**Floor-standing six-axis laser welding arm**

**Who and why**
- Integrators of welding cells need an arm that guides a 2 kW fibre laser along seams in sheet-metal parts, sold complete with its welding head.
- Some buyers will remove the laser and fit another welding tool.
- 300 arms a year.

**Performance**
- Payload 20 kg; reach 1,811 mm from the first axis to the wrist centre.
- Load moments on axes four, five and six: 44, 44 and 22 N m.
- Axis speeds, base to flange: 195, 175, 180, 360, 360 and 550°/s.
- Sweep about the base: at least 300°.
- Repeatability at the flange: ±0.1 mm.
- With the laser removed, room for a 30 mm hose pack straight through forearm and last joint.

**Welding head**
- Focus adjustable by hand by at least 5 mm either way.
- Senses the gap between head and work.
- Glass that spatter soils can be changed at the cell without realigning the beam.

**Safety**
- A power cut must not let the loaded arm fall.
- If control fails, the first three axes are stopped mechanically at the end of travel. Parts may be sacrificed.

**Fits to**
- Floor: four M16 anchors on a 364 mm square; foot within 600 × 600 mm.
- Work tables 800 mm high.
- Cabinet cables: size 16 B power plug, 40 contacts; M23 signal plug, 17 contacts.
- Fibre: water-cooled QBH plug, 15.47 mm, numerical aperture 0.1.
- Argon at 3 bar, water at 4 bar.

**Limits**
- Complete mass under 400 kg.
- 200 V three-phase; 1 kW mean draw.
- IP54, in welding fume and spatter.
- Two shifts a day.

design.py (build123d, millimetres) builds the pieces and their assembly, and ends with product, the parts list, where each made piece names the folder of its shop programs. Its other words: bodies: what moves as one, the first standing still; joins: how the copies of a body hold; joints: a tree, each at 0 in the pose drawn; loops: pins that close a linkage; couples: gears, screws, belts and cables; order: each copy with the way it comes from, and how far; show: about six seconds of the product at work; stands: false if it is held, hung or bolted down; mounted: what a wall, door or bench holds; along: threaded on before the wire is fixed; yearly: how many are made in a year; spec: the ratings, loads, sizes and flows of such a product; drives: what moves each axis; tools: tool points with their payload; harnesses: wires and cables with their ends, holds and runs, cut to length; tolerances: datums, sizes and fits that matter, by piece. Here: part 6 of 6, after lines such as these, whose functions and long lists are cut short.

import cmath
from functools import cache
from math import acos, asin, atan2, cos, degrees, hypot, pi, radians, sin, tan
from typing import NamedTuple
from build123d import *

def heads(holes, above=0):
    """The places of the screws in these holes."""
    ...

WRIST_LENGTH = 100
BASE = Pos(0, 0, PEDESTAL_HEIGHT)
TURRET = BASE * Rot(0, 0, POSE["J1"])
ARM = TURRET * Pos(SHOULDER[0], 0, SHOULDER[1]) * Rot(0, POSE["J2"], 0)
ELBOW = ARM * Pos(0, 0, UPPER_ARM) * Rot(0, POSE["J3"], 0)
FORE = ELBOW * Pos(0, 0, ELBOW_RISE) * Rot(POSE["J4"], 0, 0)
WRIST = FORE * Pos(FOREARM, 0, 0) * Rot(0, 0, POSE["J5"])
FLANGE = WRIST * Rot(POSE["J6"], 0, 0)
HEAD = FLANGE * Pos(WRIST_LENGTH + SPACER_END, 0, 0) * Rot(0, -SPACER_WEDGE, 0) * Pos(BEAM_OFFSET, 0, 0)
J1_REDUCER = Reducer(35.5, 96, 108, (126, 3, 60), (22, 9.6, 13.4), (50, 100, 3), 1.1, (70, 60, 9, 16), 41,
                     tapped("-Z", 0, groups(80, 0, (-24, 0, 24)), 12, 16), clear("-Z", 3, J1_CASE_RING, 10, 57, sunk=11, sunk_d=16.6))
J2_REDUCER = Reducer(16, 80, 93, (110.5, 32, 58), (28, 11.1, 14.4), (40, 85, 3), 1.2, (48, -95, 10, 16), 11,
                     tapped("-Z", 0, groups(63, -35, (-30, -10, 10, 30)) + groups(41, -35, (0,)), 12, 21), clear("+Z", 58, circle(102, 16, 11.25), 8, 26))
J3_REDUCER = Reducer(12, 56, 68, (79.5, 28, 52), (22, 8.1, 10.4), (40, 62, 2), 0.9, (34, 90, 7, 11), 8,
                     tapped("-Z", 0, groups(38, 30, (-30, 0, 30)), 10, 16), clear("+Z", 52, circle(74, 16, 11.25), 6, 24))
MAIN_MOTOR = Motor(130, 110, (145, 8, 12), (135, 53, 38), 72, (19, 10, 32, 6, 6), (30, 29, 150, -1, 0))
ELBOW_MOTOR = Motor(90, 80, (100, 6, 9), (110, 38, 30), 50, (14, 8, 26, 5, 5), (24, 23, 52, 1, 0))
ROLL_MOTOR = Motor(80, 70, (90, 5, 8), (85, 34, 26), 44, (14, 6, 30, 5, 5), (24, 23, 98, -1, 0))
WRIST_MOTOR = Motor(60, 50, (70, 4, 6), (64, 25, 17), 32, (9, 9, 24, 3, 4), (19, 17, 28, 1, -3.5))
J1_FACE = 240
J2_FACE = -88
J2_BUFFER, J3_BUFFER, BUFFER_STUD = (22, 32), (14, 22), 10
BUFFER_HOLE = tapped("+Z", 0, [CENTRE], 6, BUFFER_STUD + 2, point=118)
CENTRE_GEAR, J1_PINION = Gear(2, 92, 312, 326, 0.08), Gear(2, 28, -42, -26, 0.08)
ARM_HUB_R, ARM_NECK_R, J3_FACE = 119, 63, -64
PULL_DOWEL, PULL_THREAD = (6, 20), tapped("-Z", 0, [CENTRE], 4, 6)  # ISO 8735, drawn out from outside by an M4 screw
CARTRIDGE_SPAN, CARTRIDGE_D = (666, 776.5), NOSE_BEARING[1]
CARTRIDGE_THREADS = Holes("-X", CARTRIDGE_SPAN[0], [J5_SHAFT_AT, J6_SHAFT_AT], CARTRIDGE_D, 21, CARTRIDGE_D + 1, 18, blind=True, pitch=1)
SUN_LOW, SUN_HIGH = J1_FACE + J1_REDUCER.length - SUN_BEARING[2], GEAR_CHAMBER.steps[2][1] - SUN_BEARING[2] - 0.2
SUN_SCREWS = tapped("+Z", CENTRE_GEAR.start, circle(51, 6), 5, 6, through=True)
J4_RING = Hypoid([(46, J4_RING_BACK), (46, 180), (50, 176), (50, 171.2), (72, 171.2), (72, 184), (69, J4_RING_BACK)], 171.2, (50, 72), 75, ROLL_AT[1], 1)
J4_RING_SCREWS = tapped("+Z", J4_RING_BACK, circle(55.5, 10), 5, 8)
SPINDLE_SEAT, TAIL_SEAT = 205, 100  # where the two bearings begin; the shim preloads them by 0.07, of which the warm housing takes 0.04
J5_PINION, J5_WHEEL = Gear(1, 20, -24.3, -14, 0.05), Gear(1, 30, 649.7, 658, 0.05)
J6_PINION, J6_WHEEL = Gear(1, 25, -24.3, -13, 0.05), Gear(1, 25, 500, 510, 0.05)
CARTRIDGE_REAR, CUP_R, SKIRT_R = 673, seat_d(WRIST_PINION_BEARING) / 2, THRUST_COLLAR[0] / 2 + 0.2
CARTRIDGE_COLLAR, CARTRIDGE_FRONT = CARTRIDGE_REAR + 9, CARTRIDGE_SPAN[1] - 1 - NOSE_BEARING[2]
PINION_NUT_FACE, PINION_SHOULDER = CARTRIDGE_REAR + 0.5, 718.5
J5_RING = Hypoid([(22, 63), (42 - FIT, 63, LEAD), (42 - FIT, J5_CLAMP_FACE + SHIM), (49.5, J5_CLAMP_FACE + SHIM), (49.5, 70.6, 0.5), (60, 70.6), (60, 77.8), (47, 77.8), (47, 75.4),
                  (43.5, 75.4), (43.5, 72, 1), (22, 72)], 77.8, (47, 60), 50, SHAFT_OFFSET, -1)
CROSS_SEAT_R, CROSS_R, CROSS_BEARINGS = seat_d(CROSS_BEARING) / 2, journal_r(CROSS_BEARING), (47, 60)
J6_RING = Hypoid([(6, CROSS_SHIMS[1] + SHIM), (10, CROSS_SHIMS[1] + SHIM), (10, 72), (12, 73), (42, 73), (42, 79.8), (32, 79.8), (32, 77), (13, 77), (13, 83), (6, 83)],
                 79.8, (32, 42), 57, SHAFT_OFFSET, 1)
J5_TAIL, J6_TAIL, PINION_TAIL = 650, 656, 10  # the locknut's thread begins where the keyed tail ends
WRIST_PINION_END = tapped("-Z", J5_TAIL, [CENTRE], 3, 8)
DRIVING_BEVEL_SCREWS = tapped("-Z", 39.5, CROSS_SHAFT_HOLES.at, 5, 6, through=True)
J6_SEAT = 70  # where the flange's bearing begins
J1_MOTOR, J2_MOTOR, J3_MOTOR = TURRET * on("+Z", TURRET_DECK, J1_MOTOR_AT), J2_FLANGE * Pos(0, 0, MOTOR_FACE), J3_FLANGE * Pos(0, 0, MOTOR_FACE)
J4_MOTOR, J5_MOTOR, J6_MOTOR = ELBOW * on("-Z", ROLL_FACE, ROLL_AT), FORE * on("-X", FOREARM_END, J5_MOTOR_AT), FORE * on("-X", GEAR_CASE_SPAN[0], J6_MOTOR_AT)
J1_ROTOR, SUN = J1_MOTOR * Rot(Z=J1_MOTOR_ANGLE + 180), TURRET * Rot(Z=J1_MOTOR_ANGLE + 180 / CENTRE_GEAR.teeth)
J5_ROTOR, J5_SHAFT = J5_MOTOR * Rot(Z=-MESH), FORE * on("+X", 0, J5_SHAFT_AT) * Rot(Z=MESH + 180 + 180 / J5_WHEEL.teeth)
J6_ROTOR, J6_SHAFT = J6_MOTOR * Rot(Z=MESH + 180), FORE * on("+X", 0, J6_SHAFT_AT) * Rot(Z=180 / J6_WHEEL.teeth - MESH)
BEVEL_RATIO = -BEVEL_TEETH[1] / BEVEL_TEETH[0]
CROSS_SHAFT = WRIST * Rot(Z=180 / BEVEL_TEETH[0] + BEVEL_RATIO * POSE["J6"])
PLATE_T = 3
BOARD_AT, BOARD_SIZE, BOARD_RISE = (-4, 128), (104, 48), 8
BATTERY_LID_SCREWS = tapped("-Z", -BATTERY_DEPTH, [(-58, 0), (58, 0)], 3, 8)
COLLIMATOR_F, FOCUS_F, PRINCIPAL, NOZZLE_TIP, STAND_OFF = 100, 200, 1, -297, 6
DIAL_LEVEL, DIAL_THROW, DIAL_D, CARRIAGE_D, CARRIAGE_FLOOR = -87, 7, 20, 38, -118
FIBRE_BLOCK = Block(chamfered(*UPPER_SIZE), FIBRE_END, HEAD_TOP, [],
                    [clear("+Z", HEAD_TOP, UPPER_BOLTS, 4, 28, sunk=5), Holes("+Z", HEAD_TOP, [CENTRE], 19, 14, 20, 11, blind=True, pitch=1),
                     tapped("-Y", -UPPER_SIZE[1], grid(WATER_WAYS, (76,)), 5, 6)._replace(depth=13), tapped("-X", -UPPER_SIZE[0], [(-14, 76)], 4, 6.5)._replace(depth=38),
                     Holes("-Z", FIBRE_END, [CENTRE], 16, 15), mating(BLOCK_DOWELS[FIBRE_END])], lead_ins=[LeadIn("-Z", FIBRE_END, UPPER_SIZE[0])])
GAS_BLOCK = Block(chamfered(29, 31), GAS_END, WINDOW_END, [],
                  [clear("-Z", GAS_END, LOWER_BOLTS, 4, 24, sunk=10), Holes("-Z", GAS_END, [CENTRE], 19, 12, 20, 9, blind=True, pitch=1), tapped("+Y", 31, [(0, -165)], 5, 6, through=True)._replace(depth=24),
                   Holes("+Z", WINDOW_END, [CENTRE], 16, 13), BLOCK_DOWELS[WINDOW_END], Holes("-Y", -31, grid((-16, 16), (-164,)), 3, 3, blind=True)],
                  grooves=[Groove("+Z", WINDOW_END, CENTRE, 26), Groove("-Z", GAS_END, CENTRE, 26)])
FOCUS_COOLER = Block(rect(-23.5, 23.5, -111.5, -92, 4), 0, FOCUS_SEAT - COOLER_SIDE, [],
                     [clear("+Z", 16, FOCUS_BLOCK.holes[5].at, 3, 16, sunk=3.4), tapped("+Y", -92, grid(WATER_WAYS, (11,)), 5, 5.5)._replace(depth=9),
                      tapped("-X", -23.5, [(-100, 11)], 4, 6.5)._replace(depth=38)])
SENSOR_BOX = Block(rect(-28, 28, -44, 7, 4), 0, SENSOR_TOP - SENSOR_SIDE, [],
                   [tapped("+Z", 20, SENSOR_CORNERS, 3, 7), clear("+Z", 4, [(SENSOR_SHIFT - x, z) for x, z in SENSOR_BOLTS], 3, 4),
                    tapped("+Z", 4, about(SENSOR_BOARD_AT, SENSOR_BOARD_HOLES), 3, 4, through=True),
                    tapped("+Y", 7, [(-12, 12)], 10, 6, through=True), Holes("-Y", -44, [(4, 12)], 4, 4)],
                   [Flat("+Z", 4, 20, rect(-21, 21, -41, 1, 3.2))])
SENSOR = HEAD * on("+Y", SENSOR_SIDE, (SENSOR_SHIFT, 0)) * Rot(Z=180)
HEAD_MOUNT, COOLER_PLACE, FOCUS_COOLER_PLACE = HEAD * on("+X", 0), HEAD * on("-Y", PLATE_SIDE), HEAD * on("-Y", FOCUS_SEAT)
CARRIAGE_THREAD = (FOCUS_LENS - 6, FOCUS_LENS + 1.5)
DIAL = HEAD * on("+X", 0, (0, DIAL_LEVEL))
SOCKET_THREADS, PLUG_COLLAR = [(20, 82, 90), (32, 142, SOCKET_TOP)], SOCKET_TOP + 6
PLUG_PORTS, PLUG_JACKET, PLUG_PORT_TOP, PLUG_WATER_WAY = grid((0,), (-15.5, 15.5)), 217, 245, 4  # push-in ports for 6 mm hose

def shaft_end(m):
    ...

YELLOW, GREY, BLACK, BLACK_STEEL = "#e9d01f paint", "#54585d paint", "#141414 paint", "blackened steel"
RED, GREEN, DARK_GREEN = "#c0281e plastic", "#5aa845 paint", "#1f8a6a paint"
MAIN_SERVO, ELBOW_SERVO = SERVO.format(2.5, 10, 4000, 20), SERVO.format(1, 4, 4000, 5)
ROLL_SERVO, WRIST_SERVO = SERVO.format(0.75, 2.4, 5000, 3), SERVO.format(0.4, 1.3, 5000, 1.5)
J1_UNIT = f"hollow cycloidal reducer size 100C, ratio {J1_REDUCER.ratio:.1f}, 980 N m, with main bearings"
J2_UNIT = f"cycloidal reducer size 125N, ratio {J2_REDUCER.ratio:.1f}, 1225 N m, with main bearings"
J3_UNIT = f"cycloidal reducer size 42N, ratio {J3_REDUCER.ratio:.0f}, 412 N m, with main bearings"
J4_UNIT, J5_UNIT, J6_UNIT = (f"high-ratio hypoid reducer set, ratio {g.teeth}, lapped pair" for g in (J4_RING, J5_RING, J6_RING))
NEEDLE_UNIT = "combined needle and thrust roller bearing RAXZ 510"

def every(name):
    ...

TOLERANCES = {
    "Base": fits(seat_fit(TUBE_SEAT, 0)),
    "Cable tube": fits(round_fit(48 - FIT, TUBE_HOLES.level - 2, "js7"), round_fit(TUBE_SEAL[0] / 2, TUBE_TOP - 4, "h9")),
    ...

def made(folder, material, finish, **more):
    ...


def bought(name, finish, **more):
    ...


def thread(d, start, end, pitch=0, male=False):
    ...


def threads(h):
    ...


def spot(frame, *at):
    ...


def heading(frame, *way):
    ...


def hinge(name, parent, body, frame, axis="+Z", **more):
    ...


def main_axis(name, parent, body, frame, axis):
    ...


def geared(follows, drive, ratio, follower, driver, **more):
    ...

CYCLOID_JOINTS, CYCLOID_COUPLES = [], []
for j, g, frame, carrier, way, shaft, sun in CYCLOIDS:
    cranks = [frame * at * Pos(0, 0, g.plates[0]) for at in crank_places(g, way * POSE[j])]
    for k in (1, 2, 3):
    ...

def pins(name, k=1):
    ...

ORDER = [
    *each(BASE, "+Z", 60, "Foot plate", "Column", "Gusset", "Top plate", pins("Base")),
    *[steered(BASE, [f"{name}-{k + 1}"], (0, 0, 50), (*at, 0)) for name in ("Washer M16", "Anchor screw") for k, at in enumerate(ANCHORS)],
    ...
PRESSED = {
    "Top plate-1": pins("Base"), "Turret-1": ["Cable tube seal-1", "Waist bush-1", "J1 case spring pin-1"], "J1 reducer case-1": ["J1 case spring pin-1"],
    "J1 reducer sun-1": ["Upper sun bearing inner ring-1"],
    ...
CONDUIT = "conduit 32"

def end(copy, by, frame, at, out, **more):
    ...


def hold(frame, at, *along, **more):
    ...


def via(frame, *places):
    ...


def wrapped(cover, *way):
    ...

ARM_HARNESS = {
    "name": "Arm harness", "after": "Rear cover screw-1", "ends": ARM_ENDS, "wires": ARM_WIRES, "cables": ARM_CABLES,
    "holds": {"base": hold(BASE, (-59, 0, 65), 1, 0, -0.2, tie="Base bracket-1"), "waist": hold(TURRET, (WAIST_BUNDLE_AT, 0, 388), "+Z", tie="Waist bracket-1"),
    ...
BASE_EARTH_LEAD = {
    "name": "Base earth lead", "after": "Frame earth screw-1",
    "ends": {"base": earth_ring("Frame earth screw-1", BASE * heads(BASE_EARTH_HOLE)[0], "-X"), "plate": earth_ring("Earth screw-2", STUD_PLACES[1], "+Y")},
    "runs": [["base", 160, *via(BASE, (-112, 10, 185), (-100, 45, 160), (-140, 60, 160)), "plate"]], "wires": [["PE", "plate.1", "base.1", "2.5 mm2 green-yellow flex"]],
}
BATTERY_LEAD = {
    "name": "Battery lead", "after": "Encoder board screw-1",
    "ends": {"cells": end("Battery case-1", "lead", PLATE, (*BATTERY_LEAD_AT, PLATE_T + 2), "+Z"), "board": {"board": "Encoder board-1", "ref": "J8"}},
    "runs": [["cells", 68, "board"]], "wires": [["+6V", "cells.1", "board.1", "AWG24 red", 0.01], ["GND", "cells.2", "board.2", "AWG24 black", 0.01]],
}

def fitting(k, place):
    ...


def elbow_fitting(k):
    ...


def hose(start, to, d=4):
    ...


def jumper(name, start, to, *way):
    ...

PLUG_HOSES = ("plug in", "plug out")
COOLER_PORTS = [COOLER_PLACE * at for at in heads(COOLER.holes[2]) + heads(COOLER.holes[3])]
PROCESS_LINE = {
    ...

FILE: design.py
    "holds": {"pedestal": hold(BASE, (-170, 213, -8), -0.6, 0.1, 0.8, tie="Tie mount-3"),
              "tail": hold(TURRET, (-190, 42, 391), 1, 1, 0, tie="Conduit bracket-1"), "side": hold(TURRET, (-20, 248, 390), 0.65, 0.15, -0.75, tie="Conduit bracket-2"),
              "barrel": hold(ELBOW, (130, 137, 271), -0.8, -0.45, 0.4, tie="Conduit bracket-3"), "wrist": hold(FORE, (724, 85, 108), "-X", tie="Conduit bracket-4"),
              "beam": hold(FORE, (743, -73, 62), 0.5, 0.05, 0.85, tie="Tie mount-1"), "flange": hold(FORE, (655, -70, 76), 0.6, -0.3, -0.74, tie="Tie mount-2"),
              "head": hold(HEAD, (0, 0, 340), "-Z"), "plug": hold(HEAD, (-17, 0, 205), "-Z", tie="Fibre plug-1"),
              "wrap": hold(HEAD, (0, 25.2, 152), 0.9, 0, -0.4, by="tape", on="Fibre lock ring-1"),
              "gland": hold(SENSOR * heads(SENSOR_BOX.holes[3])[0], (0, 0, 13), "-Z", by="Sensor gland-1")},
    "runs": [wrapped("blue conduit 26", "source", 345, "pedestal", 1250, *via(BASE, (-230, 280, 110), (-340, 350, 60), (-370, 250, -20), (-310, 100, 20)),
                     *via(TURRET, (-232, 70, 72), (-240, 12, 135), (-248, -14, 252), (-224, 9, 357)), "tail"),
             wrapped(CONDUIT, "tail", 310, *via(TURRET, (-145, 105, 402), (-124, 182, 428), (-74, 230, 428)), "side"),
             wrapped(CONDUIT, "side", 1575, *via(TURRET, (50, 260, 322), (149, 268, 322), (303, 275, 435), (385, 271, 611), (424, 263, 801), (440, 251, 994)),
                     *via(ELBOW, (326, 233, -44), (251, 201, 132)), "barrel"),
             wrapped(CONDUIT, "barrel", 1215, *via(ELBOW, (44, 27, 293), (49, -108, 246), (138, -196, 174)),
                     *via(FORE, (268, -230, -120), (410, -210, -142), (545, -163, -121), (661, -109, -52)), "beam", 355, *via(FORE, (790, -55, 127), (830, 10, 142), (803, 72, 122)), "wrist"),
             wrapped("ties", "wrist", 285, *via(FORE, (655, 75, 116), (615, 20, 128), (625, -48, 112)), "flange", 810, *via(FORE, (720, -115, 38), (770, -155, 45), (828, -155, 88)),
                     *via(HEAD, (-85, -130, 180), (-5, -150, 260), (30, -135, 350), (25, -65, 405)), "head"),
             ["head", 50, "fibre"], *[["head", 97, name] for name in PLUG_HOSES], ["head", 138, "plug"],
             ["plug", 135, *via(HEAD, (-20, -32, 160)), "water in"], ["plug", 185, *via(HEAD, (-40, -30, 165), (-42, -40, 116)), "water out"],
             ["plug", 80, *via(HEAD, (-24, 10, 180), (-20, 22, 163)), "wrap", 470, *via(HEAD, (48, 36, 122), (94, 80, 60), (98, 128, -15), (60, 146, -95), (12, 102, -155)), "gas"],
             ["plug", 215, *via(HEAD, (-36, 20, 160), (-15, 42, 120), (15, 44, 85)), "gland", 39, "sensor"]],

    "cables": [{"kind": "yellow armoured laser fibre", "d": 6.4, "from": "source", "to": "fibre"}, *[hose("source", to) for to in ("water in", "water out", "gas")], *[hose("source", to, 6) for to in PLUG_HOSES],
               {"kind": "white 3x0.14 screened robot cable", "d": 4.2, "from": "source", "to": "sensor",
                "cores": [["+12V", "1", "1", "brown", 0.02], ["GND", "2", "2", "blue", 0.02], ["GAP", "3", "3", "black", 0.01]]}],
}
HEAD_LINES = [
    jumper("Cooler feed", elbow_fitting(1), fitting(2, COOLER_PORTS[1]), 160, *via(HEAD, (-10, -42, 135), (4, -56, 110))),
    *[jumper(f"Cooler link {k + 1}", fitting(3 + k, COOLER_PORTS[2 + k]), fitting(6 + k, FOCUS_COOLER_PLACE * heads(FOCUS_COOLER.holes[1])[k]), 18) for k in (0, 1)],
    {"name": "Nozzle lead", "after": "Sensor gland-1",  # its screen is driven with the nozzle's voltage, so that the lead adds no capacity
     "cables": [{"kind": "black coax RG178", "d": 1.8, "from": "board", "to": "pin", "cores": [["NOZZLE", "1", "1", "white", 0.001], ["GUARD", "2", "2", "black", 0.001]]}],
     "ends": {"board": {"board": "Sensor board-1", "ref": "J2", "fitted_in_place": True}, "pin": end("Nozzle insulator-1", "solder", HEAD, (0, 10, -236.5), "+Y")},
     "holds": {"tape": hold(HEAD, (10, 33.6, -145), "-Z", by="tape", on="Lower window block-1")},
     "runs": [["board", 122, *via(SENSOR, (4, -43, 12)), "tape", 104, *via(HEAD, (4, 27, -210)), "pin"]]},
]

product = {
    "name": "Six-axis laser welding robot arm",
    "yearly": 300,
    "pieces": {
        "Foot plate": made("foot_plate", "mild steel S235", BLACK),
        "Column": made("column", "mild steel S235", BLACK),
        "Gusset": made("gusset", "mild steel S235", BLACK),
        "Top plate": made("top_plate", "mild steel S235", BLACK),
        "Washer M16": bought("ISO7089 M16", BLACK_STEEL),
        "Anchor screw": bought("floor anchor screw M16 with socket head", BLACK_STEEL, hosted=True),
        "Base": made("base", "cast iron", GREY),
        "Base screw": bought("ISO4762 M16x35", BLACK_STEEL),
        "Base dowel": bought("ISO2338 12x22", "steel"),
        "Base diamond pin": bought("diamond locating pin 12x22", "steel"),
        "Connector plate": made("connector_plate", "steel DC01", GREY),
        "Plate gasket": made("plate_gasket", "rubber NBR", "black rubber"),
        "Connector plate screw": bought("ISO4762 M5x12", BLACK_STEEL),
        "Power socket": bought("heavy-duty panel socket with flange gasket, size 16 B, EEE insert with 40 crimp contacts and PE, 16 A, 500 V", "zinc steel", grams=280),
        "Signal socket": bought("M23 panel socket, 17 solder contacts", "zinc steel", grams=60),
        "Socket screw": bought("ISO4762 M4x8", BLACK_STEEL),
        "Signal socket screw": bought("ISO4762 M2.5x6", BLACK_STEEL),
        "Battery case": bought("battery case for 4 x R14 in series, with contacts and leads", "black plastic", material="ABS", grams=70, threads=threads(BATTERY_LID_SCREWS)),
        "Battery case screw": bought("ISO7380 M3x6", BLACK_STEEL),
        "Encoder cell": bought("alkaline cell R14 1.5 V", "zinc steel", grams=65),
        "Battery lid": bought("lid of the battery case", "black plastic", material="ABS", grams=20),
        "Battery lid screw": bought("ISO4762 M3x8", BLACK_STEEL),
        "Board standoff": bought("hexagon spacer M3x8, male and female", "brass", threads=[thread(3, 0, -PLATE_T, male=True), thread(3, BOARD_RISE, 2)]),
        "Encoder board": made("encoder_board", "FR4", "green plastic"),
        "Encoder board screw": bought("ISO4762 M3x6", BLACK_STEEL),
        "Base bracket": made("base_bracket", "steel DC01", "zinc steel"),
        "Base bracket screw": bought("ISO7380 M6x16", "zinc steel"),
        "Earth screw": bought("ISO7380 M6x16", "zinc steel"),
        "Earth washer": bought("serrated washer DIN 6798 A 6.4", "zinc steel"),
        "Frame earth screw": bought("ISO4762 M6x10", "zinc steel"),
        "Plate nut": bought("ISO7040 M6", "zinc steel"),
        "Cable tube": made("cable_tube", "steel C45", BLACK_STEEL),
        "Cable tube screw": bought("ISO10642 M4x12", BLACK_STEEL),
        "Cable tube O-ring": bought("ORING 68x2", "black rubber"),
        "J1 reducer case": bought(J1_UNIT, BLACK_STEEL, grams=7000),
        "J1 reducer carrier": bought(J1_UNIT, "steel", grams=6200, threads=threads(J1_REDUCER.output)),
        "J1 reducer crank": bought(J1_UNIT, "steel", grams=380),
        "J1 reducer disc": bought(J1_UNIT, "steel", grams=1400),
        "J1 main bearing": bought(J1_UNIT, "chrome", grams=400),
        "J1 output seal": bought(J1_UNIT, "black rubber", material="rubber NBR"),
        "J1 output screw": bought("ISO4762 M12x45", BLACK_STEEL),
        "J1 reducer sun": bought(J1_UNIT, "steel", grams=800, threads=threads(SUN_SCREWS)),
        "Lower sun bearing inner ring": bought(J1_UNIT, "steel"),
        "Lower sun bearing outer ring": bought(J1_UNIT, "steel"),
        "Upper sun bearing inner ring": bought("ball bearing 6816, 80x100x10", "steel"),
        "Upper sun bearing outer ring": bought("ball bearing 6816, 80x100x10", "steel"),
        "Centre gear": made("centre_gear", "case-hardening steel 16MnCr5", "steel"),
        "Centre gear screw, thread lock": bought("ISO4762 M5x12", BLACK_STEEL),
        "Turret": made("turret", "ductile iron", YELLOW),
        "Eye bolt": bought("lifting eye bolt DIN 580 M10", "zinc steel", threads=[thread(10, 0, -17, male=True)]),
        "Lifting eye": bought("lifting eye bolt DIN 580 M16", "zinc steel", threads=[thread(16, 0, -27, male=True)]),
        "Ledge screw": bought("ISO4762 M10x16", BLACK_STEEL),
        "J1 case screw": bought("ISO4762 M10x65", BLACK_STEEL),
        "J1 case spring pin": bought("slotted spring pin ISO 8752 8x24", BLACK_STEEL),
        "Waist bush": made("waist_bush", "rubber NBR", "black rubber"),
        "Cable tube seal": bought("rotary lip seal 68x90x7 NBR", "black rubber", material="rubber NBR"),
        "J1 case O-ring": bought("ORING 216x1.5", "black rubber"),
        "J1 stop block": made("j1_stop_block", "structural steel S355", BLACK_STEEL),
        "J1 stop dog": made("j1_stop_dog", "alloy steel 42CrMo4", GREY),
        "J1 dog screw": bought("ISO4762 M10x20", BLACK_STEEL),
        "J1 stop screw": bought("ISO4762 M10x30", BLACK_STEEL),
        "Grease plug": bought("sealed screw plug M10", BLACK_STEEL, threads=[thread(10, 0, -9, male=True)]),
        "Main motor O-ring": bought("ORING 114x1.5", "black rubber"),
        "Main motor housing": bought(MAIN_SERVO, BLACK, grams=2300),
        "Main motor stator": bought(MAIN_SERVO, "copper", grams=4200),
        "Main motor rotor": bought(MAIN_SERVO, "steel", grams=2300, threads=threads(shaft_end(MAIN_MOTOR))),
        "Main motor bearing": bought(MAIN_SERVO, "steel", grams=120),
        "Main motor brake 20 N m": bought(MAIN_SERVO, "zinc steel", grams=2200),
        "Main motor encoder": bought(MAIN_SERVO, RED, grams=350),
        "Main motor screw": bought("ISO4762 M8x25", BLACK_STEEL),
        "J1 pinion": made("j1_pinion", "case-hardening steel 16MnCr5", "steel"),
        "J1 pinion washer": bought("washer DIN 440 M6", "steel"),
        "J1 pinion screw, thread lock": bought("ISO4762 M6x16", BLACK_STEEL),
        "J2 reducer case": bought(J2_UNIT, BLACK_STEEL, grams=4000),
        "J2 reducer carrier": bought(J2_UNIT, "steel", grams=5600, threads=threads(J2_REDUCER.output)),
        "J2 reducer crank": bought(J2_UNIT, "steel", grams=480),
        "J2 reducer disc": bought(J2_UNIT, "steel", grams=1250),
        "J2 main bearing": bought(J2_UNIT, "chrome", grams=320),
        "J2 output seal": bought(J2_UNIT, "black rubber", material="rubber NBR"),
        "J2 motor flange": made("j2_motor_flange", "cast iron", YELLOW),
        "J2 case O-ring": bought("ORING 186x1.5", "black rubber"),
        "J2 case screw": bought("ISO4762 M8x70", BLACK_STEEL),
        "J2 input gear": bought(J2_UNIT, "steel", grams=160),
        "J2 input screw, thread lock": bought("ISO4762 M6x30", BLACK_STEEL),
        "Waist bracket": made("waist_bracket", "steel DC01", "zinc steel"),
        "Sleeve bracket": made("sleeve_bracket", "structural steel S355", YELLOW),
        "Conduit bracket": made("conduit_bracket", "structural steel S355", YELLOW),
        "Turret bracket screw": bought("ISO4762 M6x12", BLACK_STEEL),
        "Cable guard": made("cable_guard", "structural steel S355", YELLOW),
        "Cable guard screw": bought("ISO4762 M5x10", BLACK_STEEL),
        "Hood post": made("hood_post", "free-cutting steel 11SMnPb30", BLACK_STEEL, threads=[thread(8, -2.5, -12, male=True)]),
        "Motor hood": made("motor_hood", "ABS", YELLOW),
        "Hood washer": bought("washer DIN 9021 M6", YELLOW),
        "Hood screw, nylon patch": bought("ISO7380 M6x12", YELLOW),
        "Upper arm": made("upper_arm", "aluminium A356", YELLOW),
        "J2 output washer": bought("hardened washer DIN 433 13x20x2", BLACK_STEEL),
        "J2 output screw": bought("ISO4762 M12x45", BLACK_STEEL),
        "J2 stop buffer": made("j2_stop_buffer", "aluminium 1050-H14", "aluminium", threads=[thread(BUFFER_HOLE.thread, -2, -BUFFER_STUD, male=True)]),
        "Harness cover": made("harness_cover", "steel DC01", YELLOW),
        "Harness cover washer": bought("serrated washer DIN 6798 A 8.4", "zinc steel"),
        "Harness cover screw": bought("ISO4762 M8x16", BLACK_STEEL),
        "Cable tie": bought("cable tie 4.8 x 200", "black plastic", material="PA6", flexible=True),
        "Cuff tie": bought("cable tie 4.8 x 200", "black plastic", material="PA6", flexible=True),
        "J3 output washer": bought("hardened washer DIN 433 10.5x18x1.6", BLACK_STEEL),
        "J3 output screw": bought("ISO4762 M10x35", BLACK_STEEL),
        "Arm cap": made("arm_cap", "steel DC01", YELLOW),
        "Arm cap screw": bought("ISO7380 M4x8", YELLOW),
        "Elbow housing": made("elbow_housing", "aluminium A356", YELLOW),
        "J3 reducer case": bought(J3_UNIT, BLACK_STEEL, grams=1900),
        "J3 reducer carrier": bought(J3_UNIT, "steel", grams=2400, threads=threads(J3_REDUCER.output)),
        "J3 reducer crank": bought(J3_UNIT, "steel", grams=190),
        "J3 reducer disc": bought(J3_UNIT, "steel", grams=520),
        "J3 main bearing": bought(J3_UNIT, "chrome", grams=190),
        "J3 output seal": bought(J3_UNIT, "black rubber", material="rubber NBR"),
        "J3 motor flange": made("j3_motor_flange", "aluminium 6061-T6", YELLOW),
        "J3 case O-ring": bought("ORING 133x1.5", "black rubber"),
        "J3 motor O-ring": bought("ORING 84x1.5", "black rubber"),
        "J3 grease plug": bought("sealed screw plug M6", BLACK_STEEL, threads=[thread(6, 0, -8, male=True)]),
        "J3 case screw": bought("ISO4762 M6x50", BLACK_STEEL),
        "J3 motor housing": bought(ELBOW_SERVO, BLACK, grams=1000),
        "J3 motor stator": bought(ELBOW_SERVO, "copper", grams=1800),
        "J3 motor rotor": bought(ELBOW_SERVO, "steel", grams=950, threads=threads(shaft_end(ELBOW_MOTOR))),
        "J3 motor bearing": bought(ELBOW_SERVO, "steel", grams=50),
        "J3 motor brake 5 N m": bought(ELBOW_SERVO, "zinc steel", grams=750),
        "J3 motor encoder": bought(ELBOW_SERVO, RED, grams=250),
        "J3 motor screw": bought("ISO4762 M6x20", BLACK_STEEL),
        "J3 input gear": bought(J3_UNIT, "steel", grams=70),
        "J3 input screw, thread lock": bought("ISO4762 M5x25", BLACK_STEEL),
        "J3 stop post": made("j3_stop_post", "steel C45", BLACK_STEEL),
        "J3 stop screw": bought("ISO4762 M8x65", BLACK_STEEL),
        "J3 stop buffer": made("j3_stop_buffer", "aluminium 1050-H14", "aluminium", threads=[thread(BUFFER_HOLE.thread, -2, -BUFFER_STUD, male=True)]),
        "Elbow pad screw": bought("ISO4762 M6x8", BLACK_STEEL),
        "Equipment shelf": made("equipment_shelf", "mild steel S235", "zinc steel"),
        "Shelf screw": bought("ISO7380 M6x16", "zinc steel"),
        "Tie mount": bought("screw-in cable tie mount M6, stainless steel", BLACK_STEEL, threads=[thread(6, 0, -6, male=True)]),
        "Elbow bracket": made("elbow_bracket", "structural steel S355", YELLOW),
        "Elbow bracket screw, thread lock": bought("ISO4762 M6x12", BLACK_STEEL),
        "Barrel bracket screw, thread lock": bought("ISO4762 M6x10", BLACK_STEEL),
        "J4 motor housing": bought(ROLL_SERVO, BLACK, grams=700),
        "J4 motor stator": bought(ROLL_SERVO, "copper", grams=1150),
        "J4 motor rotor": bought(ROLL_SERVO, "steel", grams=600, threads=threads(shaft_end(ROLL_MOTOR))),
        "J4 motor bearing": bought(ROLL_SERVO, "steel", grams=40),
        "J4 motor brake 3 N m": bought(ROLL_SERVO, "zinc steel", grams=500),
        "J4 motor encoder": bought(ROLL_SERVO, RED, grams=160),
        "J4 motor screw": bought("ISO4762 M5x16", BLACK_STEEL),
        "J4 motor O-ring": bought("ORING 74x1.5", "black rubber"),
        "J4 motor guard": made("j4_motor_guard", "structural steel S355", YELLOW),
        "Guard screw": bought("ISO4762 M5x10", BLACK_STEEL),
        "J4 cartridge": made("j4_cartridge", "steel C45", "steel"),
        "J4 cartridge screw, thread lock": bought("ISO4762 M4x20", BLACK_STEEL),
        "J4 cartridge shim": made("j4_cartridge_shim", "steel DC01", "steel"),
        "J4 cartridge O-ring": bought("ORING 50.5x1.5", "black rubber"),
        "J4 pinion seal": bought("rotary lip seal 22x50x7 NBR", "black rubber", material="rubber NBR"),
        "J4 ring shim": made("j4_ring_shim", "steel DC01", "steel"),
        "J4 pinion bearing inner ring": bought("tapered roller bearing 32005, 25x47x15", "steel"),
        "J4 pinion bearing outer ring": bought("tapered roller bearing 32005, 25x47x15", "steel"),
        "J4 hypoid pinion": bought(J4_UNIT, "steel", threads=[thread(25, 124, 132, 1.5, male=True)]),
        "J4 locknut": bought("self-locking bearing locknut KM5, M25x1.5", "steel", threads=[thread(25, 0, 7, 1.5)]),
        "J4 front bearing inner ring": bought("angular-contact ball bearing 71818, 90x115x13", "steel"),
        "J4 front bearing outer ring": bought("angular-contact ball bearing 71818, 90x115x13", "steel"),
        "J4 rear bearing inner ring": bought("angular-contact ball bearing 71912, 60x85x13", "steel"),
        "J4 rear bearing outer ring": bought("angular-contact ball bearing 71912, 60x85x13", "steel"),
        "J4 front seal": bought("rotary lip seal 90x110x12 NBR", "black rubber", material="rubber NBR"),
        "J4 rear seal": bought("rotary lip seal 60x75x8 NBR", "black rubber", material="rubber NBR"),
        "J4 preload shim": bought("shim ring 76x85, chosen to suit", "steel"),
        "J4 rear cover": made("j4_rear_cover", "aluminium 6061-T6", BLACK),
        "Rear cover O-ring": bought("ORING 156x1.5", "black rubber"),
        "Rear cover screw": bought("ISO10642 M5x16", BLACK_STEEL),
        "J4 spindle": made("j4_spindle", "alloy steel 42CrMo4", "steel"),
        "Spindle bush": made("spindle_bush", "acetal (POM)", "black plastic"),
        "J4 hypoid ring gear": bought(J4_UNIT, "steel", threads=threads(J4_RING_SCREWS)),
        "J4 ring gear screw, thread lock": bought("ISO4762 M5x12", BLACK_STEEL),
        "Forearm": made("forearm", "aluminium A356", YELLOW),
        "Forearm screw": bought("ISO4762 M6x65", BLACK_STEEL),
        "Liner": made("liner", "ABS", "black plastic"),
        "Liner boot": made("liner_boot", "rubber NBR", "black rubber"),
        "Boot tie": bought("cable tie 4.8 x 250", "black plastic", material="PA6", flexible=True),
        "Forearm cover": made("forearm_cover", "aluminium A356", YELLOW),
        "Forearm cover screw": bought("ISO4762 M4x10", YELLOW),
        "Side plate": made("side_plate", "aluminium 5052-H32", YELLOW),
        "Side plate screw": bought("ISO7380 M4x8", BLACK_STEEL),
        "Wrist motor housing": bought(WRIST_SERVO, BLACK, grams=330),
        "Wrist motor stator": bought(WRIST_SERVO, "copper", grams=400),
        "Wrist motor rotor": bought(WRIST_SERVO, "steel", grams=260, threads=threads(shaft_end(WRIST_MOTOR))),
        "Wrist motor bearing": bought(WRIST_SERVO, "steel", grams=15),
        "Wrist motor brake 1.5 N m": bought(WRIST_SERVO, "zinc steel", grams=220),
        "Wrist motor encoder": bought(WRIST_SERVO, RED, grams=70),
        "Wrist motor screw, thread sealant": bought("ISO4762 M4x12", BLACK_STEEL),
        "J5 pinion": made("j5_pinion", "case-hardening steel 16MnCr5", "steel"),
        "J6 pinion": made("j6_pinion", "case-hardening steel 16MnCr5", "steel"),
        "Wrist pinion washer": bought("washer DIN 9021 M4", "steel"),
        "Wrist pinion screw, thread lock": bought("ISO4762 M4x10", BLACK_STEEL),
        "J6 gear case": made("j6_gear_case", "aluminium 6061-T6", "aluminium"),
        "J6 gear lid": made("j6_gear_lid", "aluminium 6061-T6", "aluminium"),
        "Gear lid dowel": bought("ISO2338 3x10", "steel"),
        "Gear lid diamond pin": bought("diamond locating pin 3x10", "steel"),
        "Gear lid screw": bought("ISO4762 M3x12", BLACK_STEEL),
        "Gear case screw": bought("ISO4762 M5x16", BLACK_STEEL),
        "Gear case dowel": bought("dowel pin with pulling thread ISO 8735 6x20", "steel", threads=threads(PULL_THREAD)),
        "Gear case plug, thread sealant": bought("ISO4026 M6x6", BLACK_STEEL),
        "Drive shaft bearing inner ring": bought("BEARING 688", "steel"),
        "Drive shaft bearing outer ring": bought("BEARING 688", "steel"),
        "J6 drive shaft": made("j6_drive_shaft", "alloy steel 42CrMo4", "steel"),
        "Drive shaft key": bought("parallel key DIN 6885 A 2x2x8", "steel"),
        "J6 wheel": made("j6_wheel", "case-hardening steel 16MnCr5", "steel"),
        "J6 coupling": made("j6_coupling", "alloy steel 42CrMo4", "steel"),
        "Wrist motor plate": made("wrist_motor_plate", "aluminium 6061-T6", YELLOW),
        "Wrist housing": made("wrist_housing", "aluminium A356", YELLOW),
        "Drive shaft seal": bought("rotary lip seal 11x17x4 NBR", "black rubber", material="rubber NBR"),
        "J5 motor O-ring": bought("ORING 54x1.5", "black rubber"),
        "Wrist dowel": bought("ISO2338 4x20", "steel"),
        "Wrist diamond pin": bought("diamond locating pin 4x20", "steel"),
        "Wrist screw": bought("ISO4762 M5x45", BLACK_STEEL),
        "Wrist cartridge": made("wrist_cartridge", "steel C45", "steel", threads=[thread(CARTRIDGE_THREADS.thread, CARTRIDGE_REAR, CARTRIDGE_COLLAR, 1, male=True)]),
        "Cartridge ring": made("cartridge_ring", "steel C45", "steel", threads=[thread(CARTRIDGE_THREADS.thread, CARTRIDGE_SPAN[0], CARTRIDGE_REAR, 1, male=True)]),
        "Wrist pinion bearing washer": bought(NEEDLE_UNIT, "steel"),
        "Wrist pinion bearing cup": bought(NEEDLE_UNIT, "steel"),
        "Wrist pinion nose bearing": bought("needle roller bearing NK 17/20 without inner ring, 17x25x20", "steel"),
        "J5 ring shim": bought("shim ring 84x95, chosen to suit", "steel"),
        "Cross shaft shim": bought("shim ring DIN 988 15x21, chosen to suit", "steel"),
        "J5 hypoid pinion": bought(J5_UNIT, "steel", threads=[thread(10, J5_TAIL + PINION_TAIL, PINION_NUT_FACE + 1, 0.75, male=True), *threads(WRIST_PINION_END)]),
        "J6 hypoid pinion": bought(J6_UNIT, "steel", threads=[thread(10, J6_TAIL + PINION_TAIL, PINION_NUT_FACE + 1, 0.75, male=True)]),
        "Wrist pinion locknut": bought("self-locking bearing locknut KM0, M10x0.75", "steel", threads=[thread(10, 0, 4, 0.75)]),
        "J5 wheel": made("j5_wheel", "case-hardening steel 16MnCr5", "steel"),
        "J5 wheel washer": bought("large washer 3.2x11x1", "steel"),
        "J5 wheel screw, thread lock": bought("ISO4762 M3x8", BLACK_STEEL),
        "J5 bearing inner ring": bought("crossed-roller bearing RA9008, 90x106x8", "steel"),
        "J5 bearing outer ring": bought("crossed-roller bearing RA9008, 90x106x8", "steel"),
        "J5 seal": bought("rotary lip seal 95x102x4 NBR", "black rubber", material="rubber NBR"),
        "J5 clamp ring": made("j5_clamp_ring", "steel DC01", "steel"),
        "J5 clamp screw, thread lock": bought("ISO10642 M3x8", BLACK_STEEL),
        "Wrist gasket": made("wrist_gasket", "rubber NBR", "black rubber"),
        "Wrist cover": made("wrist_cover", "aluminium 5052-H32", YELLOW),
        "Wrist cover screw": bought("ISO7380 M4x8", YELLOW),
        "Beam bracket screw, thread lock": bought("ISO4762 M6x12", BLACK_STEEL),
        "J5 hub": made("j5_hub", "alloy steel 42CrMo4", YELLOW),
        "J5 hypoid ring gear": bought(J5_UNIT, "steel"),
        "J5 ring gear screw, thread lock": bought("ISO4762 M4x12", BLACK_STEEL),
        "Cross shaft bearing inner ring": bought("angular-contact ball bearing 7202 B, 15x35x11", "steel"),
        "Cross shaft bearing outer ring": bought("angular-contact ball bearing 7202 B, 15x35x11", "steel"),
        "Cross shaft": made("cross_shaft", "alloy steel 42CrMo4", "steel"),
        "Cross shaft screw, thread lock": bought("ISO10642 M5x10", BLACK_STEEL),
        "J6 hypoid ring gear": bought(J6_UNIT, "steel"),
        "Cross shaft locknut": bought("self-locking bearing locknut KM1, M12x1", "steel", threads=[thread(12, 0, 4, 1)]),
        "J6 driving bevel gear": bought("bevel gear module 1.5, 64 teeth, case-hardened, ground and lapped with its mate", "steel", threads=threads(DRIVING_BEVEL_SCREWS)),
        "Wrist body": made("wrist_body", "aluminium A356", YELLOW),
        "Wrist body screw": bought("ISO4762 M5x25", BLACK_STEEL),
        "J6 rear seal": bought("rotary lip seal 54x60x4 NBR", "black rubber", material="rubber NBR"),
        "J6 shim": made("j6_shim", "steel DC01", BLACK_STEEL),
        "J6 bearing housing": made("j6_bearing_housing", "steel C45", BLACK_STEEL),
        "J6 bearing inner ring": bought("crossed-roller bearing RA7008, 70x86x8", "steel"),
        "J6 bearing outer ring": bought("crossed-roller bearing RA7008, 70x86x8", "steel"),
        "J6 retainer": made("j6_retainer", "steel C45", BLACK_STEEL),
        "J6 front seal": bought("rotary lip seal 75x83x4 NBR", "black rubber", material="rubber NBR"),
        "J6 retainer screw": bought("ISO4762 M4x25", BLACK_STEEL),
        "Tool flange": made("tool_flange", "alloy steel 42CrMo4", BLACK_STEEL),
        "J6 driven bevel gear": bought("bevel gear module 1.5, 56 teeth, case-hardened, ground and lapped with its mate", "steel"),
        "Bevel gear screw, thread lock": bought("ISO4762 M4x16", BLACK_STEEL),
        "Tool adapter": made("tool_adapter", "aluminium 6061-T6", "aluminium"),
        "Tool dowel": bought("diamond locating pin 4x12", "steel"),
        "Tool adapter screw": bought("ISO4762 M4x12", BLACK_STEEL),
        "Tool spacer": made("tool_spacer", "aluminium 6061-T6", "aluminium"),
        "Tool spacer screw": bought("ISO4762 M6x60", BLACK_STEEL),
        "Head bracket": made("head_bracket", "aluminium 6061-T6", "aluminium"),
        "Head bracket screw": bought("ISO4762 M6x25", BLACK_STEEL),
        "Head plate": made("head_plate", "aluminium 6061-T6", "aluminium"),
        "Head screw": bought("ISO4762 M5x25", BLACK_STEEL),
        "Head plate screw": bought("ISO4762 M5x12", BLACK_STEEL),
        "Head plate edge screw": bought("ISO4762 M5x8", BLACK_STEEL),
        "Mount dowel": bought("ISO2338 4x10", "steel"),
        "Mount diamond pin": bought("diamond locating pin 4x10", "steel"),
        "Block dowel": bought("ISO2338 3x8", "steel"),
        "Block diamond pin": bought("diamond locating pin 3x8", "steel"),
        "Fibre block": made("fibre_block", "aluminium 6061-T6", "aluminium", threads=threads(FIBRE_BLOCK.holes[1])),
        "Upper window block": made("upper_window_block", "aluminium 6061-T6", "aluminium"),
        "Collimator block": made("collimator_block", "aluminium 6061-T6", "aluminium"),
        "Focus block": made("focus_block", "aluminium 6061-T6", "aluminium"),
        "Lower window block": made("lower_window_block", "aluminium 6061-T6", "aluminium"),
        "Gas block": made("gas_block", "aluminium 6061-T6", "aluminium", threads=threads(GAS_BLOCK.holes[1])),
        "Fibre block screw": bought("ISO4762 M4x70", BLACK_STEEL),
        "Focus block screw": bought("ISO4762 M5x60", BLACK_STEEL),
        "Gas block screw": bought("ISO4762 M4x50", BLACK_STEEL),
        "Upper drawer": made("upper_drawer", "aluminium 6061-T6", GREEN),
        "Lower drawer": made("lower_drawer", "aluminium 6061-T6", GREEN),
        "Cover glass": bought("fused-silica cover glass 24x2", "clear", material="glass"),
        "Cover glass ring": bought("ORING 19.6x2.4", "black rubber"),
        "Upper drawer thumb screw": bought("thumb screw M4x18 with nylon patch", DARK_GREEN, threads=[thread(4, 0, -18, male=True)]),
        "Lower drawer thumb screw": bought("thumb screw M4x25 with nylon patch", DARK_GREEN, threads=[thread(4, 0, -25, male=True)]),
        "Drawer O-ring": bought("ORING 21.5x1.5", "black rubber"),
        "Block O-ring": bought("ORING 26x1.5", "black rubber"),
        "Focus block O-ring": bought("ORING 45x1.5", "black rubber"),
        "Barrel O-ring": bought("ORING 33x1.5", "black rubber"),
        "Collimator barrel": made("collimator_barrel", "brass C360", "brass", threads=[thread(32, 5.9, -2, 0.75)]),
        "Collimator lens": bought("fused-silica lens 30 mm, pair f 100", "clear", material="glass"),
        "Lens spacer": made("lens_spacer", "brass C360", "brass"),
        "Lens ring": made("lens_ring", "brass C360", "brass", threads=[thread(32, 0, 4, 0.75, male=True)]),
        "Focus carriage": made("focus_carriage", "brass C360", "brass", threads=[thread(32, *CARRIAGE_THREAD, 0.75)]),
        "Focus lens": bought("fused-silica lens 30 mm, f 200", "clear", material="glass"),
        "Focus dial": made("focus_dial", "stainless steel 303", "stainless steel"),
        "Dial pin": bought("ISO2338 4x10", "steel"),
        "Dial friction ring": bought("ORING 17.5x1.5", "black rubber"),
        "Dial bezel": made("dial_bezel", "aluminium 6061-T6", "aluminium"),
        "Bezel screw": bought("ISO10642 M3x8", "stainless steel"),
        "Fibre socket": made("fibre_socket", "stainless steel 303", "stainless steel", threads=[thread(*t, 1, male=True) for t in SOCKET_THREADS]),
        "Contact sleeve": made("contact_sleeve", "acetal (POM)", "black plastic"),
        "Interlock contact band": bought("louvred contact band for a 15.5 mm pin, two rows, gold-plated", "brass", flexible=True),
        "Fibre plug O-ring": bought("ORING 18x1.5", "black rubber"),
        "Fibre lock ring": made("fibre_lock_ring", "aluminium 6061-T6", "aluminium", threads=[thread(32, 140.5, PLUG_COLLAR, 1)]),
        "Fibre plug": bought("water-cooled QBH plug of the laser fibre, stainless steel", "chrome", grams=300),
        "Nozzle holder": made("nozzle_holder", "stainless steel 303", "stainless steel", threads=[thread(20, -180, -174, 1, male=True), thread(28, -215, -207, 1, male=True)]),
        "Nozzle insulator": bought("ceramic nozzle ring M12x1 with contact pin and guard ring", "white plastic", grams=25, threads=[thread(12, -238, -229, 1)]),
        "Ring nut": made("ring_nut", "aluminium 6061-T6", "aluminium", threads=[thread(28, -206, -218, 1)]),
        "Nozzle": made("nozzle", "copper", "copper", threads=[thread(12, -236, -230.5, 1, male=True)]),
        "Cooling plate": made("cooling_plate", "aluminium 6061-T6", "aluminium"),
        "Cooling plate screw": bought("ISO4762 M3x12", BLACK_STEEL),
        "Hose fitting": bought("push-in fitting M5 for 4 mm hose", "chrome", threads=[thread(5, 0, -4, male=True)]),
        "Focus cooler": made("focus_cooler", "aluminium 6061-T6", "aluminium"),
        "Focus cooler screw": bought("ISO4762 M3x20", BLACK_STEEL),
        "Elbow fitting": bought("push-in swivel elbow M5 for 4 mm hose", "chrome", threads=[thread(5, 0, -4, male=True)]),
        "Water way plug, thread lock": bought("ISO4026 M4x5", "stainless steel"),
        "Sensor box": made("sensor_box", "aluminium 6061-T6", BLACK),
        "Sensor box screw": bought("ISO7380 M3x8", BLACK_STEEL),
        "Sensor board spacer": bought("spacer sleeve 3.2x6x3", "brass"),
        "Sensor board": made("sensor_board", "FR4", "green plastic"),
        "Sensor board screw": bought("ISO4762 M3x8", BLACK_STEEL),
        "Sensor lid": made("sensor_lid", "aluminium 5052-H32", BLACK),
        "Sensor lid screw": bought("ISO7380 M3x8", BLACK_STEEL),
        "Sensor grommet": bought("grommet 2x4 for a 3 mm wall", "black rubber", material="rubber NBR"),
        "Sensor gland": bought("cable gland M10 with bend guard", "black plastic", material="PA6", threads=[thread(10, 0, -6, male=True)]),
    },
    "bodies": {
        "base": ["Foot plate-1", "Column-1", *every("Gusset"), "Top plate-1", *every("Washer M16")[:4], *every("Anchor screw"), "Base-1", *every("Washer M16")[4:8],
            *every("Base screw"), "Connector plate-1", *every("Connector plate screw"), "Power socket-1", "Signal socket-1", *every("Socket screw"), *every("Signal socket screw"),
            "Battery case-1", *every("Battery case screw"), *every("Encoder cell"), "Battery lid-1", *every("Battery lid screw"), *every("Board standoff"),
            "Encoder board-1", *every("Encoder board screw"), "Base bracket-1", *every("Base bracket screw"), *every("Earth screw"), *every("Earth washer")[:4],
            "Frame earth screw-1", "Plate gasket-1", *every("Plate nut"), "Cable tube-1", *every("Cable tube screw"), "Cable tube O-ring-1", "J1 reducer carrier-1", *every("J1 output screw"),
            "Lower sun bearing outer ring-1", *pins("Base"), "J1 stop dog-1", *every("J1 dog screw"), "Tie mount-3"],
        "turret": ["Turret-1", "J1 reducer case-1", *every("J1 main bearing"), "J1 output seal-1", "Upper sun bearing outer ring-1", "Eye bolt-1", *every("J1 case screw"), "J1 case spring pin-1",
            "Lifting eye-1", *every("Ledge screw"), "Waist bush-1", "Cable tube seal-1", "J1 case O-ring-1", "J1 stop block-1", *every("J1 stop screw"), *every("Grease plug")[:2], *every("Main motor O-ring"),
            "Main motor housing-1", "Main motor housing-2", "Main motor stator-1", "Main motor stator-2", "Main motor bearing-1", "Main motor bearing-2",
            "Main motor bearing-3", "Main motor bearing-4", "Main motor brake 20 N m-1", "Main motor brake 20 N m-2", "Main motor encoder-1",
            "Main motor encoder-2", *every("Main motor screw"), "J2 reducer case-1", *every("J2 main bearing"), "J2 output seal-1", "J2 motor flange-1",
            "J2 case O-ring-1", *every("Grease plug")[2:4], *every("J2 case screw"), "Waist bracket-1", "Sleeve bracket-1", "Conduit bracket-1",
            "Conduit bracket-2", *every("Turret bracket screw"), "Cable guard-1", *every("Cable guard screw"), *every("Hood post"), "Motor hood-1",
            *every("Hood washer"), *every("Hood screw, nylon patch")],
        "J1 crank 1": ["J1 reducer crank-1"],
        "J1 crank 2": ["J1 reducer crank-2"],
        "J1 crank 3": ["J1 reducer crank-3"],
        "J1 disc 1": ["J1 reducer disc-1"],
        "J1 disc 2": ["J1 reducer disc-2"],
        "J1 sun": ["J1 reducer sun-1", "Lower sun bearing inner ring-1", "Upper sun bearing inner ring-1", "Centre gear-1", *every("Centre gear screw, thread lock")],
        "J1 rotor": ["Main motor rotor-1", "J1 pinion-1", "J1 pinion washer-1", "J1 pinion screw, thread lock-1"],
        "J2 rotor": ["Main motor rotor-2", "J2 input gear-1", "J2 input screw, thread lock-1"],
        "upper arm": ["J2 reducer carrier-1", "Upper arm-1", *every("J2 output washer"), *every("J2 output screw"), *every("Grease plug")[4:6], *every("J2 stop buffer"), *every("J3 stop buffer"),
            "Earth washer-5", "Frame earth screw-2", "Harness cover-1", *every("Harness cover washer"),
            *every("Harness cover screw"), *every("Cable tie"), *every("Cuff tie"), *every("J3 output washer"), *every("J3 output screw"),
            "Arm cap-1", *every("Arm cap screw"), "J3 reducer carrier-1"],
        "J2 crank 1": ["J2 reducer crank-1"],
        "J2 crank 2": ["J2 reducer crank-2"],
        "J2 crank 3": ["J2 reducer crank-3"],
        "J2 disc 1": ["J2 reducer disc-1"],
        "J2 disc 2": ["J2 reducer disc-2"],
        "elbow": ["Conduit bracket-3", "Elbow housing-1", "J3 reducer case-1", *every("J3 main bearing"), "J3 output seal-1", "J3 motor flange-1", "J3 case O-ring-1",
            "J3 motor O-ring-1", *every("J3 grease plug"), *every("J3 case screw"), "J3 motor housing-1", "J3 motor stator-1", "J3 motor bearing-1",
            "J3 motor bearing-2", "J3 motor brake 5 N m-1", "J3 motor encoder-1", *every("J3 motor screw"), "J3 stop post-1", "J3 stop screw-1",
            "Elbow pad screw-1", "Grease plug-7",
            "Equipment shelf-1", *every("Shelf screw"), "Elbow bracket-1", *every("Elbow bracket screw, thread lock"), *every("Barrel bracket screw, thread lock"),
            "J4 motor housing-1", "J4 motor stator-1", "J4 motor bearing-1", "J4 motor bearing-2", "J4 motor brake 3 N m-1", "J4 motor encoder-1",
            *every("J4 motor screw"), "J4 motor O-ring-1", "J4 motor guard-1", *every("Guard screw"), "J4 cartridge-1", "J4 cartridge shim-1", "J4 cartridge O-ring-1",
            "J4 pinion seal-1", *every("J4 cartridge screw, thread lock"),
            *every("J4 pinion bearing outer ring"), "J4 front bearing outer ring-1", "J4 rear bearing outer ring-1", "J4 front seal-1", "J4 rear seal-1",
            "J4 preload shim-1", "J4 rear cover-1", "Rear cover O-ring-1", *every("Rear cover screw")],
        "forearm": ["Conduit bracket-4", *every("Tie mount")[:2], "J4 front bearing inner ring-1", "J4 rear bearing inner ring-1", "J4 spindle-1", "J4 hypoid ring gear-1",
            "J4 ring shim-1", *every("Wrist pinion nose bearing"), *every("Gear case dowel"), *every("Gear case plug, thread sealant"), "Spindle bush-1", "Liner boot-1", *every("Boot tie"),
            *every("J4 ring gear screw, thread lock"), "Forearm-1", *every("Forearm screw"), "Liner-1", "Forearm cover-1", *every("Forearm cover screw"),
            "Side plate-1", *every("Side plate screw"), "Wrist motor housing-1", "Wrist motor housing-2", "Wrist motor stator-1", "Wrist motor stator-2",
            "Wrist motor bearing-1", "Wrist motor bearing-2", "Wrist motor bearing-3", "Wrist motor bearing-4", "Wrist motor brake 1.5 N m-1",
            "Wrist motor brake 1.5 N m-2", "Wrist motor encoder-1", "Wrist motor encoder-2", *every("Wrist motor screw, thread sealant"), "J6 gear case-1", "J6 gear lid-1",
            "Gear lid dowel-1", "Gear lid diamond pin-1", *every("Gear lid screw"), *every("Gear case screw"), *every("Drive shaft bearing outer ring"),
            "Wrist motor plate-1", "Wrist housing-1", *every("Drive shaft seal"), "J5 motor O-ring-1", "Grease plug-8", "Wrist dowel-1", "Wrist diamond pin-1",
            *every("Wrist screw"), *every("Wrist cartridge"), *every("Cartridge ring"), *every("Wrist pinion bearing cup"), "J5 bearing outer ring-1", "J5 seal-1",
            "J5 clamp ring-1", *every("J5 clamp screw, thread lock"), "Wrist gasket-1", "Wrist cover-1", *every("Wrist cover screw"),
            *every("Beam bracket screw, thread lock")],
        "J3 crank 1": ["J3 reducer crank-1"],
        "J3 crank 2": ["J3 reducer crank-2"],
        "J3 crank 3": ["J3 reducer crank-3"],
        "J3 disc 1": ["J3 reducer disc-1"],
        "J3 disc 2": ["J3 reducer disc-2"],
        "J3 rotor": ["J3 motor rotor-1", "J3 input gear-1", "J3 input screw, thread lock-1"],
        "J4 rotor": ["J4 motor rotor-1", *every("J4 pinion bearing inner ring"), "J4 hypoid pinion-1", "J4 locknut-1"],
        "J5 rotor": ["Wrist motor rotor-1", "J5 pinion-1", "Wrist pinion washer-1", "Wrist pinion screw, thread lock-1"],
        "J6 rotor": ["Wrist motor rotor-2", "J6 pinion-1", "Wrist pinion washer-2", "Wrist pinion screw, thread lock-2"],
        "J6 shaft": [*every("Drive shaft bearing inner ring"), "J6 drive shaft-1", *every("Drive shaft key"), "J6 wheel-1", "J6 coupling-1",
            "Wrist pinion bearing washer-3", "Wrist pinion bearing washer-4", "J6 hypoid pinion-1", "Wrist pinion locknut-2"],
        "J5 shaft": ["Wrist pinion bearing washer-1", "Wrist pinion bearing washer-2", "J5 hypoid pinion-1", "Wrist pinion locknut-1", "J5 wheel-1", "J5 wheel washer-1",
            "J5 wheel screw, thread lock-1"],
        "wrist": ["J5 bearing inner ring-1", "J5 hub-1", "J5 ring shim-1", "J5 hypoid ring gear-1", *every("J5 ring gear screw, thread lock"), *every("Cross shaft bearing outer ring"),
            "Wrist body-1", *every("Wrist body screw"), "J6 rear seal-1", "J6 shim-1", "J6 bearing housing-1", "J6 bearing outer ring-1", "J6 retainer-1", "J6 front seal-1",
            *every("J6 retainer screw")],
        "cross shaft": [*every("Cross shaft bearing inner ring"), "Cross shaft-1", *every("Cross shaft screw, thread lock"), "J6 hypoid ring gear-1", "Cross shaft locknut-1",
            *every("Cross shaft shim"), "J6 driving bevel gear-1"],
        "flange": ["J6 bearing inner ring-1", "Tool flange-1", "J6 driven bevel gear-1", *every("Bevel gear screw, thread lock"), "Tool adapter-1", *every("Tool dowel"),
            *every("Mount dowel"), *every("Mount diamond pin"), *every("Block dowel"), *every("Block diamond pin"), "Head plate edge screw-1", "Contact sleeve-1",
            "Interlock contact band-1", "Fibre plug O-ring-1",
            *every("Tool adapter screw"), "Tool spacer-1", *every("Tool spacer screw"), "Head bracket-1", *every("Head bracket screw"), "Head plate-1",
            *every("Head screw"), *every("Head plate screw"), "Fibre block-1", "Upper window block-1", "Collimator block-1", "Focus block-1",
            "Lower window block-1", "Gas block-1", *every("Fibre block screw"), *every("Focus block screw"), *every("Gas block screw"), "Upper drawer-1",
            "Lower drawer-1", *every("Cover glass"), *every("Cover glass ring"), "Upper drawer thumb screw-1", "Lower drawer thumb screw-1",
            *every("Drawer O-ring"), *every("Block O-ring"), "Focus block O-ring-1", "Barrel O-ring-1", "Collimator barrel-1", *every("Collimator lens"),
            "Lens spacer-1", "Lens ring-1", "Dial bezel-1", *every("Bezel screw"), "Fibre socket-1", "Fibre lock ring-1", "Fibre plug-1", "Nozzle holder-1",
            "Nozzle insulator-1", "Ring nut-1", "Nozzle-1", "Cooling plate-1", *every("Cooling plate screw"), *every("Hose fitting")[:4], "Hose fitting-5",
            "Focus cooler-1", *every("Focus cooler screw"), *every("Hose fitting")[5:7], *every("Elbow fitting"), *every("Water way plug, thread lock"),
            "Sensor box-1", *every("Sensor box screw"), *every("Sensor board spacer"), "Sensor board-1", *every("Sensor board screw"), "Sensor lid-1",
            *every("Sensor lid screw"), "Sensor grommet-1", "Sensor gland-1"],
        "focus carriage": ["Lens ring-2", "Focus carriage-1", "Focus lens-1"],
        "focus dial": ["Focus dial-1", "Dial pin-1", "Dial friction ring-1"],
    },

    "joins": [*[[copy, seat, "press"] for seat, copies in PRESSED.items() for copy in copies], ["Liner-1", "Forearm-1", "glue"],
              *[[copy, plate, "weld"] for copy in ("Column-1", *every("Gusset")) for plate in ("Foot plate-1", "Top plate-1")],  # MIG fillet welds
              *[[copy, "Column-1", "weld"] for copy in every("Gusset")], *[[copy, "Harness cover-1", "tie"] for copy in every("Cable tie") + every("Cuff tie")],
              *[[copy, held, "tie"] for copy in every("Boot tie") for held in ("Liner-1", "Liner boot-1")]],
    "joints": [
        main_axis("J1", "base", "turret", TURRET * Pos(0, 0, J1_FACE + 30), "+Z"), main_axis("J2", "turret", "upper arm", ARM * Pos(0, J2_FACE + 35, 0), "+Y"),
        main_axis("J3", "upper arm", "elbow", ELBOW * Pos(0, J3_FACE + 30, 0), "+Y"), main_axis("J4", "elbow", "forearm", FORE * Pos(SPINDLE_SEAT, 0, 0), "+X"),
        main_axis("J5", "forearm", "wrist", WRIST, "+Z"), main_axis("J6", "wrist", "flange", FLANGE * Pos(J6_SEAT, 0, 0), "+X"),
        hinge("J1 sun", "turret", "J1 sun", SUN * Pos(0, 0, SUN_HIGH)), hinge("J1 rotor", "turret", "J1 rotor", J1_MOTOR), hinge("J2 rotor", "turret", "J2 rotor", J2_MOTOR),
        hinge("J3 rotor", "elbow", "J3 rotor", J3_MOTOR), hinge("J4 rotor", "elbow", "J4 rotor", J4_MOTOR),
        hinge("J5 shaft", "forearm", "J5 shaft", J5_SHAFT * Pos(0, 0, CARTRIDGE_SPAN[0])), hinge("J5 rotor", "forearm", "J5 rotor", J5_MOTOR, "-Z"),
        hinge("cross shaft", "wrist", "cross shaft", CROSS_SHAFT * Pos(0, 0, CROSS_BEARINGS[1])),
        hinge("J6 shaft", "forearm", "J6 shaft", J6_SHAFT * Pos(0, 0, CARTRIDGE_SPAN[0])), hinge("J6 rotor", "forearm", "J6 rotor", J6_MOTOR, "-Z"), *CYCLOID_JOINTS,
        hinge("focus dial", "flange", "focus dial", DIAL * Pos(0, 0, 25), holds_by=["Dial friction ring-1", "Focus block-1"]),
        {"name": "focus", "type": "slide", "on": "flange", "moves": "focus carriage", "at": spot(DIAL), "axis": heading(HEAD, "+Z"), "range": [-DIAL_THROW, DIAL_THROW]},
    ],
    "loops": [{"between": ["focus carriage", "focus dial"], "type": "slot", "at": spot(DIAL, DIAL_THROW, 0, 18), "axis": heading(HEAD, "+X"), "along": heading(HEAD, "+Y")}],
    "couples": [
        geared("J1 sun", "J1", -J1_REDUCER.ratio, "J1 reducer sun-1", "J1 reducer carrier-1", unit=True),
        geared("J1 rotor", "J1 sun", -CENTRE_GEAR.teeth / J1_PINION.teeth, "J1 pinion-1", "Centre gear-1"),
        geared("J2 rotor", "J2", J2_REDUCER.ratio, "J2 input gear-1", "J2 reducer crank-1", unit=True),
        geared("J3 rotor", "J3", -J3_REDUCER.ratio, "J3 input gear-1", "J3 reducer crank-1", unit=True),
        geared("J4 rotor", "J4", J4_RING.teeth, "J4 hypoid pinion-1", "J4 hypoid ring gear-1", unit=True),
        geared("J5 shaft", "J5", J5_RING.teeth, "J5 hypoid pinion-1", "J5 hypoid ring gear-1", unit=True),
        geared("J5 rotor", "J5 shaft", -J5_WHEEL.teeth / J5_PINION.teeth, "J5 pinion-1", "J5 wheel-1"),
        geared("cross shaft", "J6", BEVEL_RATIO, "J6 driving bevel gear-1", "J6 driven bevel gear-1"),
        geared("J6 shaft", "cross shaft", J6_RING.teeth, "J6 hypoid pinion-1", "J6 hypoid ring gear-1", unit=True),  # it turns with J5 as well
        geared("J6 rotor", "J6 shaft", -J6_WHEEL.teeth / J6_PINION.teeth, "J6 pinion-1", "J6 wheel-1"), *CYCLOID_COUPLES,
    ],
    # Motor torque times ratio at 85% (cycloids) or 60% (hypoids); the amplifiers limit the peaks to what gears and pinion bearings bear
    "drives": [
        {"joint": "J1", "by": ["Main motor stator-1", "Main motor rotor-1"], "rated": 980, "peak": 2450, "speed": 195, "brake": True},
        {"joint": "J2", "by": ["Main motor stator-2", "Main motor rotor-2"], "rated": 1150, "peak": 3000, "speed": 175, "brake": True},
        {"joint": "J3", "by": ["J3 motor stator-1", "J3 motor rotor-1"], "rated": 410, "peak": 1020, "speed": 180, "brake": True},
        {"joint": "J4", "by": ["J4 motor stator-1", "J4 motor rotor-1"], "rated": 105, "peak": 200, "speed": 360, "brake": True},
        {"joint": "J5", "by": ["Wrist motor stator-1", "Wrist motor rotor-1"], "rated": 57, "peak": 110, "speed": 360, "brake": True},
        {"joint": "J6", "by": ["Wrist motor stator-2", "Wrist motor rotor-2"], "rated": 36, "peak": 60, "speed": 550, "brake": True, "with": "J5"},
    ],
    "tolerances": TOLERANCES,
    "harnesses": [ARM_HARNESS, BASE_EARTH_LEAD, BATTERY_LEAD, PROCESS_LINE, *HEAD_LINES],
    "tools": [{"on": "Tool flange-1", "at": spot(FLANGE, WRIST_LENGTH, 0, 0), "payload_kg": 20}],
    "mounted": ["Foot plate-1", *every("Anchor screw")],
    "stands": False,
    "order": ORDER,
    "show": [
        {"move": {"J2": 22, "J3": 6}, "seconds": 1.2},
        {"move": {"J1": -35, "J5": 35}, "seconds": 1.4, "steady": True},
        {"move": {"J2": 8, "J3": -14, "J4": -35, "J5": 60, "J6": 45}, "seconds": 1.2},
        {"move": {"J1": 140, "J2": -12, "J3": 8, "J4": 20, "J5": 10, "J6": -25}, "seconds": 1.6},
        {"move": {"J1": 0, "J2": 0, "J3": 0, "J4": 0, "J5": 0, "J6": 0}, "seconds": 1.4},
    ],
    # The arm weighs 250 kg; pedestal (78 kg) and head (5 kg) are estimates.
    # Gear rooms, motors, plugs and the beam's way are sealed, and joints without a ring have flange sealant. Waist bush and gasket close the base, the boot the motor bay.
    "spec": {"grams": 333000, "volts": 200, "watts": 1000, "ip": 54,
             "loads": [{"joint": joint, "newton_metres": moment} for joint, moment in (("J4", 44), ("J5", 44), ("J6", 22))],
             "flows": [{"of": "argon", "bar": 3, "in": spot(HEAD, 0, 24, -165), "out": spot(HEAD, 0, 0, NOZZLE_TIP + 2), "bore": 2.5},
                       {"of": "water", "bar": 4, "in": spot(HEAD, *PLUG_PORTS[0], PLUG_PORT_TOP - 3), "out": spot(HEAD, *PLUG_PORTS[1], PLUG_PORT_TOP - 3), "bore": 3},
                       *[{"of": "water", "bar": 4, "in": spot(frame * a, 0, 0, -5), "out": spot(frame * b, 0, 0, -5), "bore": 2.5}
                         for frame, (a, b) in ((HEAD, heads(FIBRE_BLOCK.holes[2])), (FOCUS_COOLER_PLACE, heads(FOCUS_COOLER.holes[1])))]]},
}
